We keep getting asked for a bare frame for camera-piloted quadcopter racing, in the 250 class: 250 mm diagonally between motors, 5-inch propellers. Pilots add their own motors, boards and battery. I'd plan on 5,000 a year, sold as a kit that the buyer puts together with hand tools. People like the dark carbon look, but we're a model-aircraft kit maker cutting flat sheet, and we don't stock carbon-fibre laminate.

It has to carry 440 g of gear and weigh under 180 g itself. Each rotor pulls up to 4 N. It should survive 18 N on one foot in a hard landing and a 50 N vertical knock at a motor. When a corner does break, the pilot should be able to replace it at the field without taking the rest of the frame apart. It lives outdoors. Keep at least 12 mm of air under the belly, and no more than 80 mm overall height before a recording camera goes on, so it fits the usual bag.

Motors come with M2 screws on 12 to 18 mm spacings or M3 on 16 to 19 mm. The flight controller has M3 holes on a 30.5 mm square. The pilot's camera is a 32 mm square board with M2 holes on a 28 mm square, looking forward. Speed controllers are up to 35 mm long and should sit close to their motors. The battery goes on with a 20 mm strap. There's also a 50 g recording camera, and its picture mustn't wobble: no more than a quarter of the rotors' shaking should reach it from 200 Hz upwards.

**Design reasoning**

**What the frame has to survive**

Take-off mass sets the scale: 440 g of gear plus a frame budget of 160 g makes 600 g, or 5.9 N. Four rotors at 4 N lift 16 N. The 18 N landing is three times the take-off weight on one foot.

Flight loads are small. The 50 N knock at a motor is the hard case, because it acts on the full length of whatever reaches out to that motor. It decides the arm.

**Where the rotors go**

A square layout puts the motors 88.4 mm either side of the centre line. A 5-inch blade reaches 63.5 mm, so its tip would sweep to 24.9 mm from the middle. A long body with battery, boards and two cameras needs a deck nearly 40 mm wide there, which leaves the blades about 6 mm.

I move the motors out to x = 99 mm and in to y = 76.3 mm, which keeps the 250 mm diagonal. The blades now clear the deck by about 16 mm, and neighbouring blades fore and aft clear each other by 152.6 − 127 = 25.6 mm.

**Four loose arms between two plates**

A single sheet with arms and body in one would save sixteen screws, but one broken corner scraps it all. Loose arms on top of one plate can be replaced, but that plate alone takes each arm's bending.

So each arm root lies between two 1.5 mm plates of one shape, with no spacers. The plates' mid-planes are 5.5 mm apart. Thrust makes 4 × 83 = 332 N mm about the middle of the arm's screws, which the plates carry as a pair of forces of about 60 N. Four M3 screws per arm, 10 mm apart along it and 12 mm across, hold the 20 degree sweep.

**Sheet and arm thickness**

Carbon laminate would be the stiffest choice, but we don't stock it. Phenolic laminate routes well, and a dark-faced grade gives the look. It doesn't conduct, so a board that touches it won't short.

The arm is weakest at its outer screws, 78 mm from the motor. It is 22 mm wide there, less two 3.2 mm holes. At 4 mm thick the knock gives 50 × 78 / (15.65 × 4² / 6) = 93 MPa, against roughly 130 MPa for this laminate. At 3 mm it would be 166 MPa, and the arm would break. Thrust alone gives 7.5 MPa.

Stress peaks at the holes' edges, though, in bending by about 1.9 times: 93 × 1.9 = 177 MPa in the knock. So the arm must go to 5 mm, where the peak is about 60 × 1.9 = 114 MPa. Its screws must then go from 12 to 14 mm, or they would end flush with their lock nuts. Neither change is in the model yet.

The price of phenolic is stiffness. With a modulus near 7 GPa, a 4 mm arm yields about 5.4 N/mm at the motor. With 30 g of motor and propeller it rings near 70 Hz, and the rotors pass through that as they spin up.

**Legs that clip on and stay put**

The lowest point of the belly is the tips of the arm screws, 10.5 mm below the top of the arms. Legs that reach 25 mm below that face leave 14.5 mm of air.

A screwed leg needs more holes in the arm and more hardware. A leg wedged on the arm's taper works loose: the arm narrows 0.1 mm per mm towards the motor, so a 0.09 mm grip is gone after 0.9 mm of slip. Instead each 2 mm leg snaps up into two notches, 1.2 mm deep, in the arm's edges. Their square walls stop it both ways. A landing passes through two ledges under the arm at about 18 / (2 × 1.65 × 2) = 2.7 MPa.

The leg stands 31 mm from the motor axis. That leaves 41 mm of arm between leg and plates for the speed controller. The section through the notches, with a 2.8 mm hole between them, sees about half the stress at the outer screws.

**Deck, posts and the pilot's camera**

The 32 mm camera board sets the space between body and deck at 35 mm. Eight posts hold it, 5 mm across and tapped M3 at both ends. They are aluminium 6061-T6, since the deck screws will be undone often and a plastic thread would wear.

The camera board screws to an upright holder whose tabs enter slots in the deck and the upper body plate. Its shoulders stand 0.09 mm taller than the posts, so the deck screws nip it and it needs no fasteners of its own. Post length is therefore held to 0.04 mm. That leaves 0.05 mm for the holder's own height, whose tolerance has still to be set.

The battery lies behind the recording camera, with its strap through 27.5 mm slots. On the bare deck a pack wider than about 28 mm would rest on the middle posts' screw heads, and one that reaches the rear posts would rest on theirs from about 25 mm; in a crash these heads could pierce a soft lithium pack and set it alight. So the pack lies on a 3 mm rubber pad. The heads are 1.65 mm high and stand in holes through it, 1.35 mm below the pack. A 1.6 N pack that stops at 100 g presses with 160 N on about 2,000 mm² of rubber. With a modulus near 1.7 MPa that sinks it only about 0.14 mm.

The pad is 21 mm wide between the strap slots and wider around the screws. Two hollow studs snap into the deck's openings and hold it. The deck screws can be undone through its holes.

**Keeping the rotors out of the picture**

The recording camera needs a mount that rings well below 200 Hz. Two hollow rubber dampers, 18 mm apart on the centre line, carry its plate 4 mm over the deck. I estimate 13 N/mm for the pair. With 50 g that is √(13,000 / 0.05) / 2π, about 80 Hz, and at 200 Hz 1 / ((200 / 80)² − 1) = 0.19 of the shaking passes. Four such dampers would double the stiffness, ring at about 115 Hz and pass nearly half.

Two in line are soft in roll. At 1 g sideways the camera leans an estimated 2.6 degrees. The deck screw heads stop it at about 7.5 degrees. Deck and plate also have four 6 mm holes on 21 × 28.5 mm, for common damping balls under a heavier camera.

**Making 5,000 kits a year**

All six sheet parts are routed. There is no die to pay off, and one bottom plate shape serves twice. Routing asks for round inner corners: 1.2 mm radius or more in the windows, and small reliefs wherever a square edge must seat, as in the leg notches. Notches and leg slots are trimmed to each batch of sheet, because their play is only 0.1 mm.

Posts are turned from drawn bar and anodised red. Dampers and battery pads are compression moulded in natural rubber. Bought parts are sixteen M3×12 and sixteen M3×6 button head screws and sixteen M3 lock nuts.

**Wires**

Windows in the body plates and the 4 mm gap between them lead wires from the arms to the boards. Small holes and slots take cable ties.

**Building and mending it**

1. Screw the posts to the upper plate from below, since the lower plate will cover these heads.
2. Lay the arms on the lower plate, add the upper plate, and fit the sixteen arm screws and nuts.
3. Click on the legs.
4. Stand the lens holder in its slots, lower the deck over its tabs and screw it down.
5. Push the battery pad's studs into the deck.
6. Push the dampers into the deck and work the camera plate over them.

To change an arm, undo four screws and slide it outwards. There is 33 mm over the screw heads, enough for the short end of a hex key with the deck in place, provided no board is mounted over them.

**Check against the brief**

- 250 mm diagonal, 5-inch propellers: met.
- Frame under 180 g: met, about 150 g: 98 g of sheet, 12 g of posts, 9 g of rubber and 31 g of screws and nuts. Arms of 5 mm and their longer screws add 14 g.
- 440 g of gear and 4 N a rotor: met, 7.5 MPa in the arm against roughly 130 MPa.
- 18 N on one foot: met, 2.7 MPa at the ledges and 18 × 47 / 41.7 = 20 MPa at the arm's outer screws, against the same limit. The leg's snap, an estimated 25 N push, is to be tested.
- 50 N knock: missed at 4 mm. The net section has a factor of 1.4, but the holes' edges use it up, hence the 5 mm arm. The plate edges that grip it are to be tested. A crash above about 70 N, or less if a hole starts a crack, breaks the 4 mm arm, which is the main cost of phenolic.
- Corner replaced with the deck on: met, with the heads kept clear.
- Hand tools: met, a 2 mm hex key and a 5.5 mm spanner.
- Belly clearance 12 mm: met, 14.5 mm, or 12.5 mm with the longer arm screws.
- Height 80 mm: met, 70.4 mm over the dampers.
- Motor, controller, camera board and strap fits: met, with slots for M2 on 12 to 18 mm and M3 on 16 to 19 mm, M3 holes on 30.5 mm, M2 holes on 28 mm, and 27.5 mm slots for the 20 mm strap.
- Speed controllers 35 mm long: met, 41 mm.
- A quarter of the shaking from 200 Hz: 0.19 by estimate with the 50 g camera, to be tested. A camera under about 40 g would get more than a quarter. Lean in hard turns is the other weak spot; if it shows in the picture, the dampers must stand apart sideways too.
- Outdoor use: to be tested. The blackened steel screws and nuts would rust and must become stainless before release. Damp can swell the laminate's cut edges, which need sealing, and sun ages natural rubber, but the dampers and the battery pad pull out by hand.

design.py (build123d, millimetres) builds the pieces and their assembly, and ends with product, the parts list, where each made piece names the folder of its shop programs. Its other words: bodies: what moves as one, the first standing still; joins: how the copies of a body hold; joints: a tree, each at 0 in the pose drawn; order: each copy with the way it comes from, and how far; show: about six seconds of the product at work; flexes: a piece that bends as the hinge; carries: the load of its use; yearly: how many are made in a year; spec: the ratings, loads, sizes and flows of such a product; tools: tool points with their payload; tolerances: datums, sizes and fits that matter, by piece.

FILE: design.py
"""250 mm H-frame for a racing quadcopter, bare: motors, boards and battery are the buyer's. The nose points to -y."""

import math

from build123d import *


# Layout
MOTOR_DIAGONAL = 250
MOTOR_X = 99
MOTOR_Y = math.sqrt((MOTOR_DIAGONAL / 2) ** 2 - MOTOR_X**2)
SWEEP = 20
PLATE_T = 1.5
CORNER_R = 1.2
M3_CLEAR = 3.2
M2_CLEAR = 2.2
TIE_HOLE_D = 3
TIE_SLOT_W = 2
RELIEF_R = 0.8  # lets a square edge into a routed corner
LEAD_IN = 0.3  # guides each arm screw into plate, arm and plate

# Arm: the motor axis is its origin, and its root lies toward -y
ARM_T = 4
ARM_LENGTH = 114
PAD_W = 25
PAD_TIP, PAD_TIP_W, PAD_TIP_R = 16.5, 10, 4
PAD_OUTER, PAD_INNER, PAD_R = 9.5, 7.5, 6
NECK, NECK_W, NECK_R = 12.5, 15.5, 3
ROOT = ARM_LENGTH - PAD_TIP
ROOT_W, ROOT_R = 24, 4
ROOT_SCREWS, ROOT_ALONG, ROOT_ACROSS = 83, 10, 12
SHAFT_HOLE_D = 6.5
M2_SPACING = (12, 18)  # motor base with M2 screws at 12 to 18: class 1804 and 1806
M3_SPACING = (16, 19)  # motor base 16 x 19 with M3 screws: class 2204
ARM_HOLES, ARM_HOLE_D = (23.3, 30.3), 2.8

# Leg: the middle of the arm's upper face is its origin
LEG_T = 2
LEG_W = 29
LEG_RISE, LEG_DROP = 3, 25
LEG_TIP_R, LEG_KNEE_R, LEG_TOP_R = 3, 5, 3
LEG_ANGLE = 29
LEG_SEAT = 31  # from the motor axis
NOTCH_DEPTH = 1.2  # in each edge of the arm, under the hooks; its square walls hold the leg along the arm
NOTCH_RELIEF_R = 0.55  # in the corners of the notches and of the leg's slot
NOTCH_RELIEF_ANGLE = 35  # from the floor, so that most of the wall is left
LEG_PLAY = 0.1  # over the arm's thickness in the slot, and over the leg's in the notch, set to each batch of sheet
LEG_GRIP = 0.09  # the prongs press on the notches' floors against rattle
HOOK_BARB = 0.6
HOOK_LEAD_W, HOOK_LEAD_H = 0.8, 2
LEDGE_W = 1.7  # under each edge of the arm, where it takes the landing
LEG_WINDOW_W, LEG_WINDOW_KNEE, LEG_WINDOW_TIP, LEG_WINDOW_R = 14, 8, 19.5, 2.5
LEG_HOLE, LEG_HOLE_D = 20.5, 2.5

# Posts
POST_D, POST_H = 5, 35
POST_CHAMFER = 0.2
THREAD_D, THREAD_PITCH = 3, 0.5
THREAD_DEPTH, TAP_DRILL_DEPTH = 7, 9
THREAD_MOUTH_D, DRILL_POINT = 3.3, 118
MID_POST, END_POST = (17, 28.5), (15.5, 79)

# Bottom plate: corners (x, y, radius) of one quarter, and openings (x, y, width, length)
BOTTOM_CORNERS = [(25, 27, 4), (33.8, 41, 4), (25.5, 64.5, 10), (23, 86.5, 4), (0, 90.5, 10)]
END_WINDOW = [(10.5, 81, 1.5), (10, 85.8, 2), (0, 87.3, 10)]
CONTROLLER_PITCH = 30.5  # flight controller standard, 30.5 x 30.5 with M3
BOTTOM_WINDOWS = [(0, 0, 29, 17), (0, 45, 15, 3.5)]
WIRE_WINDOWS = [(0, 27.5, 10, 17), (0, 62.5, 10, 12)]
BOTTOM_SLOTS = [(18.5, 0, 2, 16), (9.7, 27.5, 2.8, 20), (9.7, 62.5, 2, 12)]

# Top deck
DECK_CORNERS = [(22, 32, 100), (18.8, 85, 5.5), (0, 89.3, 20)]
DECK_WINDOW = (0, 24.8, 20.5, 9.5)
STRAP_X, STRAP_SLOT_W, STRAP_SLOT_L = 12.7, 3, 27.5
STRAP_Y = (0, 52)
HOURGLASS = [(1.6, 0, 20), (4.8, 10.2, 2.5), (0, 14.9, 2.5)]
HOURGLASS_PITCH = 50.5
HOURGLASS_BULGE = 9  # middle of each wide end, whose four flanks hold a damper's neck
DAMPER_SEAT_D = 8.5  # what those flanks and the camera plate's long window leave for it
AERIAL_HOLE_Y = 81.5

# Lens holder, and the slots that take its tabs
HOLDER_Y = 73.5
HOLDER_W = 36
HOLDER_NIP = 0.09  # its shoulders stand taller than the posts, so that the deck screws clamp it
HOLDER_H = POST_H + HOLDER_NIP
HOLDER_WINDOW = (28, 20, 3)  # width, height and corner radius
TAB_X, TAB_W, TAB_LEAD = 9.1, 8.3, 0.4  # the tabs' corners reach the slots' round ends, which centre them both ways
TAB_SLOT_L, TAB_SLOT_W = 9.2, 1.8
BOARD_CAMERA_PITCH = 28  # 32 mm board camera with M2 screws

# Camera plate: the middle of its long window is its origin
CAMERA_CORNERS = [(17.25, -20.5, 2), (17.25, 33, 3), (0, 35.7, 20)]
CAMERA_WINDOWS = [(0, 0, DAMPER_SEAT_D, 2 * HOURGLASS_BULGE + DAMPER_SEAT_D), (0, 25.3, 8.5, 13)]
CAMERA_SLOTS, CAMERA_SLOT_L = [(10.5, 0), (8.5, 25.5)], 14
BALL_PITCH, BALL_HOLE_D = (21, 28.5), 6  # spare holes in plate and deck, for the buyer's 6 mm damping balls under a heavier camera
CAMERA_GAP = 4  # over the deck, with both dampers pushed home in both plates; laid on loosely it lies 3.4 higher
CAMERA_ROLL = 7.5

# Damper: a hollow ball with a groove at each end, one for the deck and one for the camera plate
DAMPER_D, DAMPER_FLANGE_T, DAMPER_EDGE_R = 11.5, 2, 0.5
DAMPER_NECK_D = DAMPER_SEAT_D + 0.3  # squeezed in its seat
DAMPER_PINCH = 0.2  # each groove is so much narrower than its plate
DAMPER_SHOULDER_D, DAMPER_BELLY_D, DAMPER_WALL = 10.5, 11.5, 0.8
DAMPER_BORE = 3.2
DAMPER_MOUTH_D = 6.8  # in the lower end, which strips off the mould's core
DAMPER_BELLY_H = CAMERA_GAP + DAMPER_PINCH
DAMPER_H = DAMPER_BELLY_H + 2 * (PLATE_T - DAMPER_PINCH + DAMPER_FLANGE_T)

# Battery pad: the middle of the deck's upper face is its origin, and its studs fit the deck as the dampers do
BATTERY_PAD_T = 3  # keeps the pack above the deck screws' heads
BATTERY_PAD_CORNERS = [(10.5, -11, 2), (10.5, 21.5, 2), (22, 21.5, 2), (22, 35.5, 2), (10.5, 35.5, 2), (10.5, 72, 2), (20.5, 72, 2), (20.5, 83.5, 4), (0, 87.5, 20)]
BATTERY_PAD_STUDS = (HOURGLASS_BULGE, HOURGLASS_PITCH + HOURGLASS_BULGE)
BATTERY_PAD_HOLE_D = DAMPER_MOUTH_D  # through the studs, and around the screw heads and the aerial's hole

# ISO 7380 button head screws and ISO 10511 lock nuts, M3
HEAD_D, HEAD_H, HEAD_RIM, HEAD_CROWN_D = 5.7, 1.65, 0.25, 2.6
SOCKET_AF, SOCKET_DEPTH = 2, 1.1
POST_SCREW_L, ARM_SCREW_L = 6, 12
NUT_AF, NUT_HEX_H, NUT_H, NUT_COLLAR_D = 5.5, 2.4, 4, 5.2

# Heights of the undersides
ARM_Z = LEG_DROP - ARM_T
LOWER_Z = ARM_Z - PLATE_T
UPPER_Z = ARM_Z + ARM_T
POST_Z = UPPER_Z + PLATE_T
DECK_Z = POST_Z + POST_H
DECK_TOP = DECK_Z + PLATE_T
CAMERA_Z = DECK_TOP + CAMERA_GAP

ON_BASE = (Align.CENTER, Align.CENTER, Align.MIN)


def quartered(x, y):
    """A place and its mirror images about both centre lines."""
    return sorted({(a * x, b * y) for a in (-1, 1) for b in (-1, 1)})


def both_ends(quarter):
    """The corners of a right half from those of its rear quarter."""
    return [(x, -y, r) for x, y, r in reversed(quarter) if y] + quarter


def outline(half):
    """A face that is symmetric about Y, from the corners (x, y, radius) of its right half, front to rear."""
    corners = half + [(-x, y, r) for x, y, r in reversed(half) if x]
    with BuildSketch() as face:
        Polygon(*[(x, y) for x, y, _ in corners], align=None)
        for x, y, r in corners:
            if r:
                fillet(face.vertices().sort_by_distance((x, y, 0))[0], r)
    return face.sketch


def arm_width(station):
    """Width of the arm's taper, so far inboard of the motor axis."""
    return NECK_W + (ROOT_W - NECK_W) * (station - NECK) / (ROOT - NECK)


def barrel(diameter, rim, height):
    """The section of a barrel that stands along Y."""
    with BuildSketch() as face:
        with BuildLine():
            for side in (-1, 1):
                ThreePointArc((side * rim / 2, height / 2), (side * diameter / 2, 0), (side * rim / 2, -height / 2))
                Line((-rim / 2, side * height / 2), (rim / 2, side * height / 2))
        make_face()
    return face.sketch


def arm_outline():
    return outline([
        (ROOT_W / 2, -ROOT, ROOT_R),
        (NECK_W / 2, -NECK, NECK_R),
        (PAD_W / 2, -PAD_INNER, PAD_R),
        (PAD_W / 2, PAD_OUTER, PAD_R),
        (PAD_TIP_W / 2, PAD_TIP, PAD_TIP_R),
    ])


def leg_notches():
    """What is cut from both edges of the arm for its leg, with the floors' corners relieved."""
    width, lean = LEG_T + LEG_PLAY, math.radians(NOTCH_RELIEF_ANGLE)
    with BuildSketch() as notches:
        with Locations((0, -LEG_SEAT)):
            with GridLocations(SEAT_W + 2 * NOTCH_DEPTH, 0, 2, 1):
                Rectangle(2 * NOTCH_DEPTH, width)
            fillet([v for v in notches.vertices() if abs(v.X) > SEAT_W / 2 + NOTCH_DEPTH], NOTCH_RELIEF_R)
            with GridLocations(SEAT_W + 2 * NOTCH_RELIEF_R * math.sin(lean), width - 2 * NOTCH_RELIEF_R * math.cos(lean), 2, 2):
                Circle(NOTCH_RELIEF_R)
    return notches.sketch


SEAT_W = arm_width(LEG_SEAT) - 2 * NOTCH_DEPTH
HEADINGS = [SWEEP, 180 - SWEEP, 180 + SWEEP, -SWEEP]
MOTORS = [(MOTOR_X, MOTOR_Y), (-MOTOR_X, MOTOR_Y), (-MOTOR_X, -MOTOR_Y), (MOTOR_X, -MOTOR_Y)]
ARM_PLACES = [Location((x, y, ARM_Z), (0, 0, heading - 90)) for (x, y), heading in zip(MOTORS, HEADINGS)]
ROOT_HOLES = [(x, y - ROOT_SCREWS) for x, y in quartered(ROOT_ACROSS / 2, ROOT_ALONG / 2)]
ARM_SCREWS = [tuple((place * Pos(x, y)).position)[:2] for place in ARM_PLACES for x, y in ROOT_HOLES]
POSTS = quartered(*MID_POST) + quartered(*END_POST)


def make_arm():
    with BuildPart() as arm:
        with BuildSketch():
            add(arm_outline())
            add(leg_notches(), mode=Mode.SUBTRACT)
            Circle(SHAFT_HOLE_D / 2, mode=Mode.SUBTRACT)
            for (near, far), width, angle in ((M2_SPACING, M2_CLEAR, 0), (M3_SPACING, M3_CLEAR, 45)):
                with PolarLocations((near + far) / 4, 4, start_angle=angle):
                    SlotCenterToCenter((far - near) / 2, width, mode=Mode.SUBTRACT)
            with Locations(*[(0, -station) for station in ARM_HOLES]):
                Circle(ARM_HOLE_D / 2, mode=Mode.SUBTRACT)
        extrude(amount=ARM_T)
        with Locations(*[(x, y, ARM_T) for x, y in ROOT_HOLES]):
            CounterSinkHole(M3_CLEAR / 2, M3_CLEAR / 2 + LEAD_IN, counter_sink_angle=90)
    return arm.part


def make_bottom_plate():
    with BuildPart() as plate:
        with BuildSketch():
            add(outline(both_ends(BOTTOM_CORNERS)))
            with PolarLocations(0, 2):
                add(outline(END_WINDOW), mode=Mode.SUBTRACT)
            for x, y, width, length in BOTTOM_WINDOWS + WIRE_WINDOWS:
                with Locations(*quartered(x, y)):
                    RectangleRounded(width, length, CORNER_R, mode=Mode.SUBTRACT)
            for x, y, width, length in BOTTOM_SLOTS:
                with Locations(*quartered(x, y)):
                    SlotOverall(length, width, rotation=90, mode=Mode.SUBTRACT)
            with Locations(*quartered(TAB_X, HOLDER_Y)):
                SlotOverall(TAB_SLOT_L, TAB_SLOT_W, mode=Mode.SUBTRACT)
            with Locations(*quartered(0, HOLDER_Y)):
                Circle(TIE_HOLE_D / 2, mode=Mode.SUBTRACT)
            with Locations(*POSTS, *quartered(CONTROLLER_PITCH / 2, CONTROLLER_PITCH / 2)):
                Circle(M3_CLEAR / 2, mode=Mode.SUBTRACT)
        extrude(amount=PLATE_T)
        with Locations(*[(x, y, PLATE_T) for x, y in ARM_SCREWS]):
            CounterSinkHole(M3_CLEAR / 2, M3_CLEAR / 2 + LEAD_IN, counter_sink_angle=90)
    return plate.part


def make_top_deck():
    with BuildPart() as deck:
        with BuildSketch():
            add(outline(both_ends(DECK_CORNERS)))
            with GridLocations(0, HOURGLASS_PITCH, 1, 3):
                add(outline(both_ends(HOURGLASS)), mode=Mode.SUBTRACT)
            with Locations(*quartered(*DECK_WINDOW[:2])):
                RectangleRounded(*DECK_WINDOW[2:], CORNER_R, mode=Mode.SUBTRACT)
            with Locations(*[(side * STRAP_X, y) for side in (-1, 1) for y in STRAP_Y]):
                SlotOverall(STRAP_SLOT_L, STRAP_SLOT_W, rotation=90, mode=Mode.SUBTRACT)
            with Locations(*quartered(TAB_X, HOLDER_Y)):
                SlotOverall(TAB_SLOT_L, TAB_SLOT_W, mode=Mode.SUBTRACT)
            with Locations((0, -HOURGLASS_PITCH)), GridLocations(*BALL_PITCH, 2, 2):
                Circle(BALL_HOLE_D / 2, mode=Mode.SUBTRACT)
            with Locations((0, AERIAL_HOLE_Y)):
                Circle(TIE_HOLE_D / 2, mode=Mode.SUBTRACT)
            with Locations(*POSTS):
                Circle(M3_CLEAR / 2, mode=Mode.SUBTRACT)
        extrude(amount=PLATE_T)
    return deck.part


def make_camera_plate():
    with BuildPart() as plate:
        with BuildSketch():
            add(outline(CAMERA_CORNERS))
            for x, y, width, length in CAMERA_WINDOWS:
                with Locations((x, y)):
                    RectangleRounded(width, length, CORNER_R, mode=Mode.SUBTRACT)
            with Locations(*[(side * x, y) for side in (-1, 1) for x, y in CAMERA_SLOTS]):
                SlotOverall(CAMERA_SLOT_L, TIE_SLOT_W, rotation=90, mode=Mode.SUBTRACT)
            with GridLocations(*BALL_PITCH, 2, 2):
                Circle(BALL_HOLE_D / 2, mode=Mode.SUBTRACT)
        extrude(amount=PLATE_T)
    return plate.part


def make_lens_holder():
    shoulder = HOLDER_H / 2
    tab = [(TAB_W / 2, PLATE_T + shoulder - TAB_LEAD, 0), (TAB_W / 2 - TAB_LEAD, PLATE_T + shoulder, 0)]
    with BuildPart() as holder:
        with BuildSketch():
            RectangleRounded(HOLDER_W, 2 * shoulder, CORNER_R)
            with GridLocations(2 * TAB_X, 0, 2, 1):
                add(outline(both_ends(tab)))
            with GridLocations(2 * TAB_X, 2 * shoulder, 2, 2), GridLocations(TAB_W + 2 * RELIEF_R, 0, 2, 1):
                Circle(RELIEF_R, mode=Mode.SUBTRACT)
            RectangleRounded(*HOLDER_WINDOW, mode=Mode.SUBTRACT)
            with GridLocations(BOARD_CAMERA_PITCH, BOARD_CAMERA_PITCH, 2, 2):
                Circle(M2_CLEAR / 2, mode=Mode.SUBTRACT)
        extrude(amount=PLATE_T)
    return holder.part


def make_leg():
    slot_w, slot_h = SEAT_W - LEG_GRIP, ARM_T + LEG_PLAY
    ledge, hook = SEAT_W / 2 - LEDGE_W, SEAT_W / 2 - HOOK_BARB
    lean = math.radians(LEG_ANGLE)
    apex = LEG_DROP + LEG_TIP_R * (1 / math.sin(lean) - 1)
    knee = apex - LEG_W / 2 / math.tan(lean)
    with BuildPart() as leg:
        with BuildSketch():
            add(outline([(0, -apex, LEG_TIP_R), (LEG_W / 2, -knee, LEG_KNEE_R), (LEG_W / 2, LEG_RISE, LEG_TOP_R)]))
            add(outline([
                (0, -LEG_WINDOW_TIP, LEG_WINDOW_R),
                (LEG_WINDOW_W / 2, -LEG_WINDOW_KNEE, LEG_WINDOW_R),
                (ledge, -ARM_T, 0),
                (hook, -ARM_T / 2, 0),
                (hook, LEG_RISE - HOOK_LEAD_H, 0),
                (hook + HOOK_LEAD_W, LEG_RISE, 0),
            ]), mode=Mode.SUBTRACT)
            with Locations((0, slot_h / 2 - ARM_T)):
                Rectangle(slot_w, slot_h, mode=Mode.SUBTRACT)
                with GridLocations(slot_w, slot_h - 2 * NOTCH_RELIEF_R, 2, 2):
                    Circle(NOTCH_RELIEF_R, mode=Mode.SUBTRACT)
            with Locations((0, -LEG_HOLE)):
                Circle(LEG_HOLE_D / 2, mode=Mode.SUBTRACT)
        extrude(amount=LEG_T)
    return leg.part


def make_post():
    core, mouth = (THREAD_D - THREAD_PITCH) / 2, THREAD_MOUTH_D / 2
    point = core / math.tan(math.radians(DRILL_POINT / 2))
    hole = [(0, 0), (mouth, 0), (THREAD_D / 2, mouth - THREAD_D / 2), (THREAD_D / 2, THREAD_DEPTH), (core, THREAD_DEPTH), (core, TAP_DRILL_DEPTH), (0, TAP_DRILL_DEPTH + point)]
    with BuildPart() as post:
        Cylinder(POST_D / 2, POST_H, align=ON_BASE)
        chamfer(post.edges().filter_by(GeomType.CIRCLE), POST_CHAMFER)
        with BuildSketch(Plane.XZ):
            Polygon(*hole, align=None)
            Polygon(*[(r, POST_H - z) for r, z in reversed(hole)], align=None)
        revolve(axis=Axis.Z, mode=Mode.SUBTRACT)
    return post.part


def make_damper():
    with BuildPart() as damper:
        with BuildSketch(Plane.XZ) as section:
            with GridLocations(0, DAMPER_H - DAMPER_FLANGE_T, 1, 2):
                RectangleRounded(DAMPER_D, DAMPER_FLANGE_T, DAMPER_EDGE_R)
            Rectangle(DAMPER_NECK_D, DAMPER_H)
            belly = barrel(DAMPER_BELLY_D, DAMPER_SHOULDER_D, DAMPER_BELLY_H)
            add(belly)
            add(offset(belly, -DAMPER_WALL, mode=Mode.PRIVATE), mode=Mode.SUBTRACT)
            with Locations((0, -DAMPER_FLANGE_T / 2)):
                Rectangle(DAMPER_MOUTH_D, DAMPER_H - DAMPER_FLANGE_T, mode=Mode.SUBTRACT)
            Rectangle(DAMPER_BORE, DAMPER_H, mode=Mode.SUBTRACT)
            split(bisect_by=Plane.YZ)
            fillet([v for v in section.vertices() if abs(v.Y) < DAMPER_BELLY_H / 2 - DAMPER_WALL / 2], DAMPER_EDGE_R)
        revolve(axis=Axis.Z)
    return damper.part


def make_battery_pad():
    with BuildPart() as pad:
        with BuildSketch():
            add(outline(BATTERY_PAD_CORNERS))
        extrude(amount=BATTERY_PAD_T)
        with Locations(*[(0, y, -PLATE_T - DAMPER_FLANGE_T) for y in BATTERY_PAD_STUDS]):
            Cylinder(DAMPER_NECK_D / 2, PLATE_T + DAMPER_FLANGE_T, align=ON_BASE)
            Cylinder(DAMPER_D / 2, DAMPER_FLANGE_T, align=ON_BASE)
        with Locations(*[(x, y, 0) for x, y in POSTS if y > 0], *[(0, y, 0) for y in (*BATTERY_PAD_STUDS, AERIAL_HOLE_Y)]):
            Hole(BATTERY_PAD_HOLE_D / 2)
    return pad.part


def button_screw(length):
    with BuildPart() as screw:
        with BuildSketch(Plane.XZ):
            with BuildLine():
                Polyline((HEAD_CROWN_D / 2, HEAD_H), (0, HEAD_H), (0, -length), (THREAD_D / 2 - THREAD_PITCH / 2, -length), (THREAD_D / 2, THREAD_PITCH / 2 - length), (THREAD_D / 2, 0), (HEAD_D / 2, 0), (HEAD_D / 2, HEAD_RIM))
                RadiusArc((HEAD_CROWN_D / 2, HEAD_H), (HEAD_D / 2, HEAD_RIM), HEAD_D / 2)
            make_face()
        revolve(axis=Axis.Z)
        with BuildSketch(Plane.XY.offset(HEAD_H)):
            RegularPolygon(SOCKET_AF / 2, 6, major_radius=False)
        extrude(amount=-SOCKET_DEPTH, mode=Mode.SUBTRACT)
    return screw.part


def make_arm_screw():
    return button_screw(ARM_SCREW_L)


def make_post_screw():
    return button_screw(POST_SCREW_L)


def make_lock_nut():
    with BuildPart() as nut:
        with BuildSketch():
            RegularPolygon(NUT_AF / 2, 6, major_radius=False)
        extrude(amount=NUT_HEX_H)
        Cylinder(NUT_COLLAR_D / 2, NUT_H, align=ON_BASE)
        fillet(nut.edges().group_by(Axis.Z)[-1], THREAD_PITCH)
        Hole(THREAD_D / 2)
    return nut.part


if __name__ == "__main__":
    arm, leg, post, damper, battery_pad = make_arm(), make_leg(), make_post(), make_damper(), make_battery_pad()
    bottom_plate, top_deck, camera_plate, lens_holder = make_bottom_plate(), make_top_deck(), make_camera_plate(), make_lens_holder()
    arm_screw, post_screw, lock_nut = make_arm_screw(), make_post_screw(), make_lock_nut()
    assembly = Compound(children=[
        Location((0, 0, UPPER_Z)) * bottom_plate,  # Bottom plate-1
        Location((0, 0, LOWER_Z)) * bottom_plate,  # Bottom plate-2
        *[place * arm for place in ARM_PLACES],  # Arm
        *[place * Location((0, LEG_T / 2 - LEG_SEAT, ARM_T), (90, 0, 0)) * leg for place in ARM_PLACES],  # Leg
        *[Location((x, y, POST_Z)) * arm_screw for x, y in ARM_SCREWS],  # Arm screw
        *[Location((x, y, LOWER_Z), (180, 0, 0)) * lock_nut for x, y in ARM_SCREWS],  # Lock nut
        *[Location((x, y, POST_Z)) * post for x, y in POSTS],  # Post
        *[Location((x, y, UPPER_Z), (180, 0, 0)) * post_screw for x, y in POSTS],  # Post screw, thread lock
        *[Location((x, y, DECK_TOP)) * post_screw for x, y in POSTS],  # Post screw, thread lock
        Location((0, PLATE_T / 2 - HOLDER_Y, POST_Z + POST_H / 2), (90, 0, 0)) * lens_holder,  # Lens holder-1
        Location((0, 0, DECK_Z)) * top_deck,  # Top deck-1
        Location((0, 0, DECK_TOP)) * battery_pad,  # Battery pad-1
        Location((0, -HOURGLASS_PITCH, CAMERA_Z)) * camera_plate,  # Camera plate-1
        *[Location((0, end * HOURGLASS_BULGE - HOURGLASS_PITCH, DECK_TOP + CAMERA_GAP / 2)) * damper for end in (1, -1)],  # Damper
    ])


def copies(name, first, last):
    return [f"{name}-{n}" for n in range(first, last + 1)]


LAMINATE = "phenolic laminate"
CARBON = "#3c3d3b plastic"
ROTOR_THRUST = 4  # N, a 2204 motor with a 5 x 3 propeller on three cells
HARD_LANDING = 18  # N, three times the take-off weight on one leg
UP, DOWN = [0, 0, 1], [0, 0, -1]
POST_FACE = (POST_D + THREAD_D) / 4  # mean radius of a post's end face

product = {
    "name": "250 mm carbon quadcopter frame",
    "yearly": 5000,
    "pieces": {
        "Arm": {"folder": "arm", "material": LAMINATE, "finish": CARBON},
        "Bottom plate": {"folder": "bottom_plate", "material": LAMINATE, "finish": CARBON},
        "Top deck": {"folder": "top_deck", "material": LAMINATE, "finish": CARBON},
        "Camera plate": {"folder": "camera_plate", "material": LAMINATE, "finish": CARBON},
        "Lens holder": {"folder": "lens_holder", "material": LAMINATE, "finish": CARBON},
        "Leg": {"folder": "leg", "material": LAMINATE, "finish": CARBON},
        "Post": {"folder": "post", "material": "aluminium 6061-T6", "finish": "#a8242c anodised aluminium", "threads": [
            {"male": False, "d": THREAD_D, "pitch": THREAD_PITCH, "from": [0, 0, 0], "to": [0, 0, THREAD_DEPTH]},
            {"male": False, "d": THREAD_D, "pitch": THREAD_PITCH, "from": [0, 0, POST_H], "to": [0, 0, POST_H - THREAD_DEPTH]},
        ]},
        "Damper": {"folder": "damper", "material": "rubber NR", "finish": "#1b1c1d rubber"},  # 40 Shore A, so that a 50 g camera bounces at about 80 Hz, under the rotors' 200 to 330
        "Battery pad": {"folder": "battery_pad", "material": "rubber NR", "finish": "#1b1c1d rubber"},
        "Arm screw": {"bought": f"ISO7380 M3x{ARM_SCREW_L}", "finish": "blackened steel"},
        "Post screw, thread lock": {"bought": f"ISO7380 M3x{POST_SCREW_L}", "finish": "blackened steel"},
        "Lock nut": {"bought": "ISO10511 M3", "finish": "blackened steel"},
    },
    # The battery strap is not fitted
    "bodies": {"frame": ["Bottom plate-1"], "camera mount": ["Camera plate-1"]},
    "joins": [
        *[[f"Leg-{n}", f"Arm-{n}", "snap"] for n in range(1, 5)],
        ["Battery pad-1", "Top deck-1", "snap"],
        *[[damper, plate, "snap"] for damper in copies("Damper", 1, 2) for plate in ("Top deck-1", "Camera plate-1")],
    ],
    # The plate gives a little in every direction, and both dampers flex alike; roll is its softest way, and in a crash ends on the deck screws' heads
    "joints": [{"name": "camera roll", "type": "hinge", "on": "frame", "moves": "camera mount", "at": [0, -HOURGLASS_PITCH, DECK_TOP + CAMERA_GAP / 2], "axis": [0, 1, 0], "range": [-CAMERA_ROLL, CAMERA_ROLL], "flexes": "Damper-2"}],
    "order": [
        {"group": "upper plate", "steps": [
            {"put": ["Bottom plate-1"]},
            {"put": copies("Post", 1, 8), "from": UP, "travel": 10},
            {"put": copies("Post screw, thread lock", 1, 8), "from": DOWN, "travel": 10},
        ]},
        {"put": ["Bottom plate-2"]},
        {"put": copies("Arm", 1, 4), "from": UP, "travel": 10},
        {"put": ["@upper plate"], "from": UP, "travel": 10},
        {"put": copies("Arm screw", 1, 16), "from": UP, "travel": 50},
        {"put": copies("Lock nut", 1, 16), "from": DOWN, "travel": 10},
        {"put": copies("Leg", 1, 4), "from": DOWN, "travel": 10},
        {"put": ["Lens holder-1"], "from": UP, "travel": 40},
        {"put": ["Top deck-1"], "from": UP, "travel": 10},
        {"put": copies("Post screw, thread lock", 9, 16), "from": UP, "travel": 10},
        {"put": ["Battery pad-1"], "from": UP, "travel": 10},
        {"put": copies("Damper", 1, 2), "from": UP, "travel": 10},
        {"put": ["Camera plate-1"], "from": UP, "travel": 10},
    ],
    "show": [{"move": {"camera roll": side * CAMERA_ROLL}, "seconds": 0.75} for side in (1, -1, 0.7, -0.7, 0.4, -0.4, 0.2, 0)],
    "tools": [{"on": "Bottom plate-1", "at": [0, CONTROLLER_PITCH / 2, POST_Z], "payload_kg": 0.44}],  # the load is spread over plates and arms
    "carries": [
        {"on": ["Top deck-1"], "newtons": 1.6},  # three-cell pack, 1800 mAh, through its pad
        {"on": ["Camera plate-1"], "newtons": 0.5},  # recording camera
        {"on": ["Bottom plate-1"], "newtons": 0.8},  # controller, receiver, video and wiring
        {"on": copies("Arm", 1, 4), "newtons": 1.5},  # motors, propellers and speed controllers
    ],
    "tolerances": {"Post": {"datums": [[POST_FACE, 0, 0]], "features": [{"at": [POST_FACE, 0, POST_H], "place": 0.04}]}},  # keeps the lens holder nipped
    "spec": {
        "grams": 160,
        "use": "outdoor",
        "mates": [["Bottom plate-1", f"holes {CONTROLLER_PITCH}"]],
        "loads": [
            *[{"on": f"Arm-{n}", "newtons": ROTOR_THRUST, "way": UP, "at": [x, y, UPPER_Z]} for n, (x, y) in enumerate(MOTORS, 1)],
            {"on": "Leg-1", "newtons": HARD_LANDING, "way": UP, "at": list((ARM_PLACES[0] * Pos(0, -LEG_SEAT, -ARM_Z)).position)},
        ],
    },
}
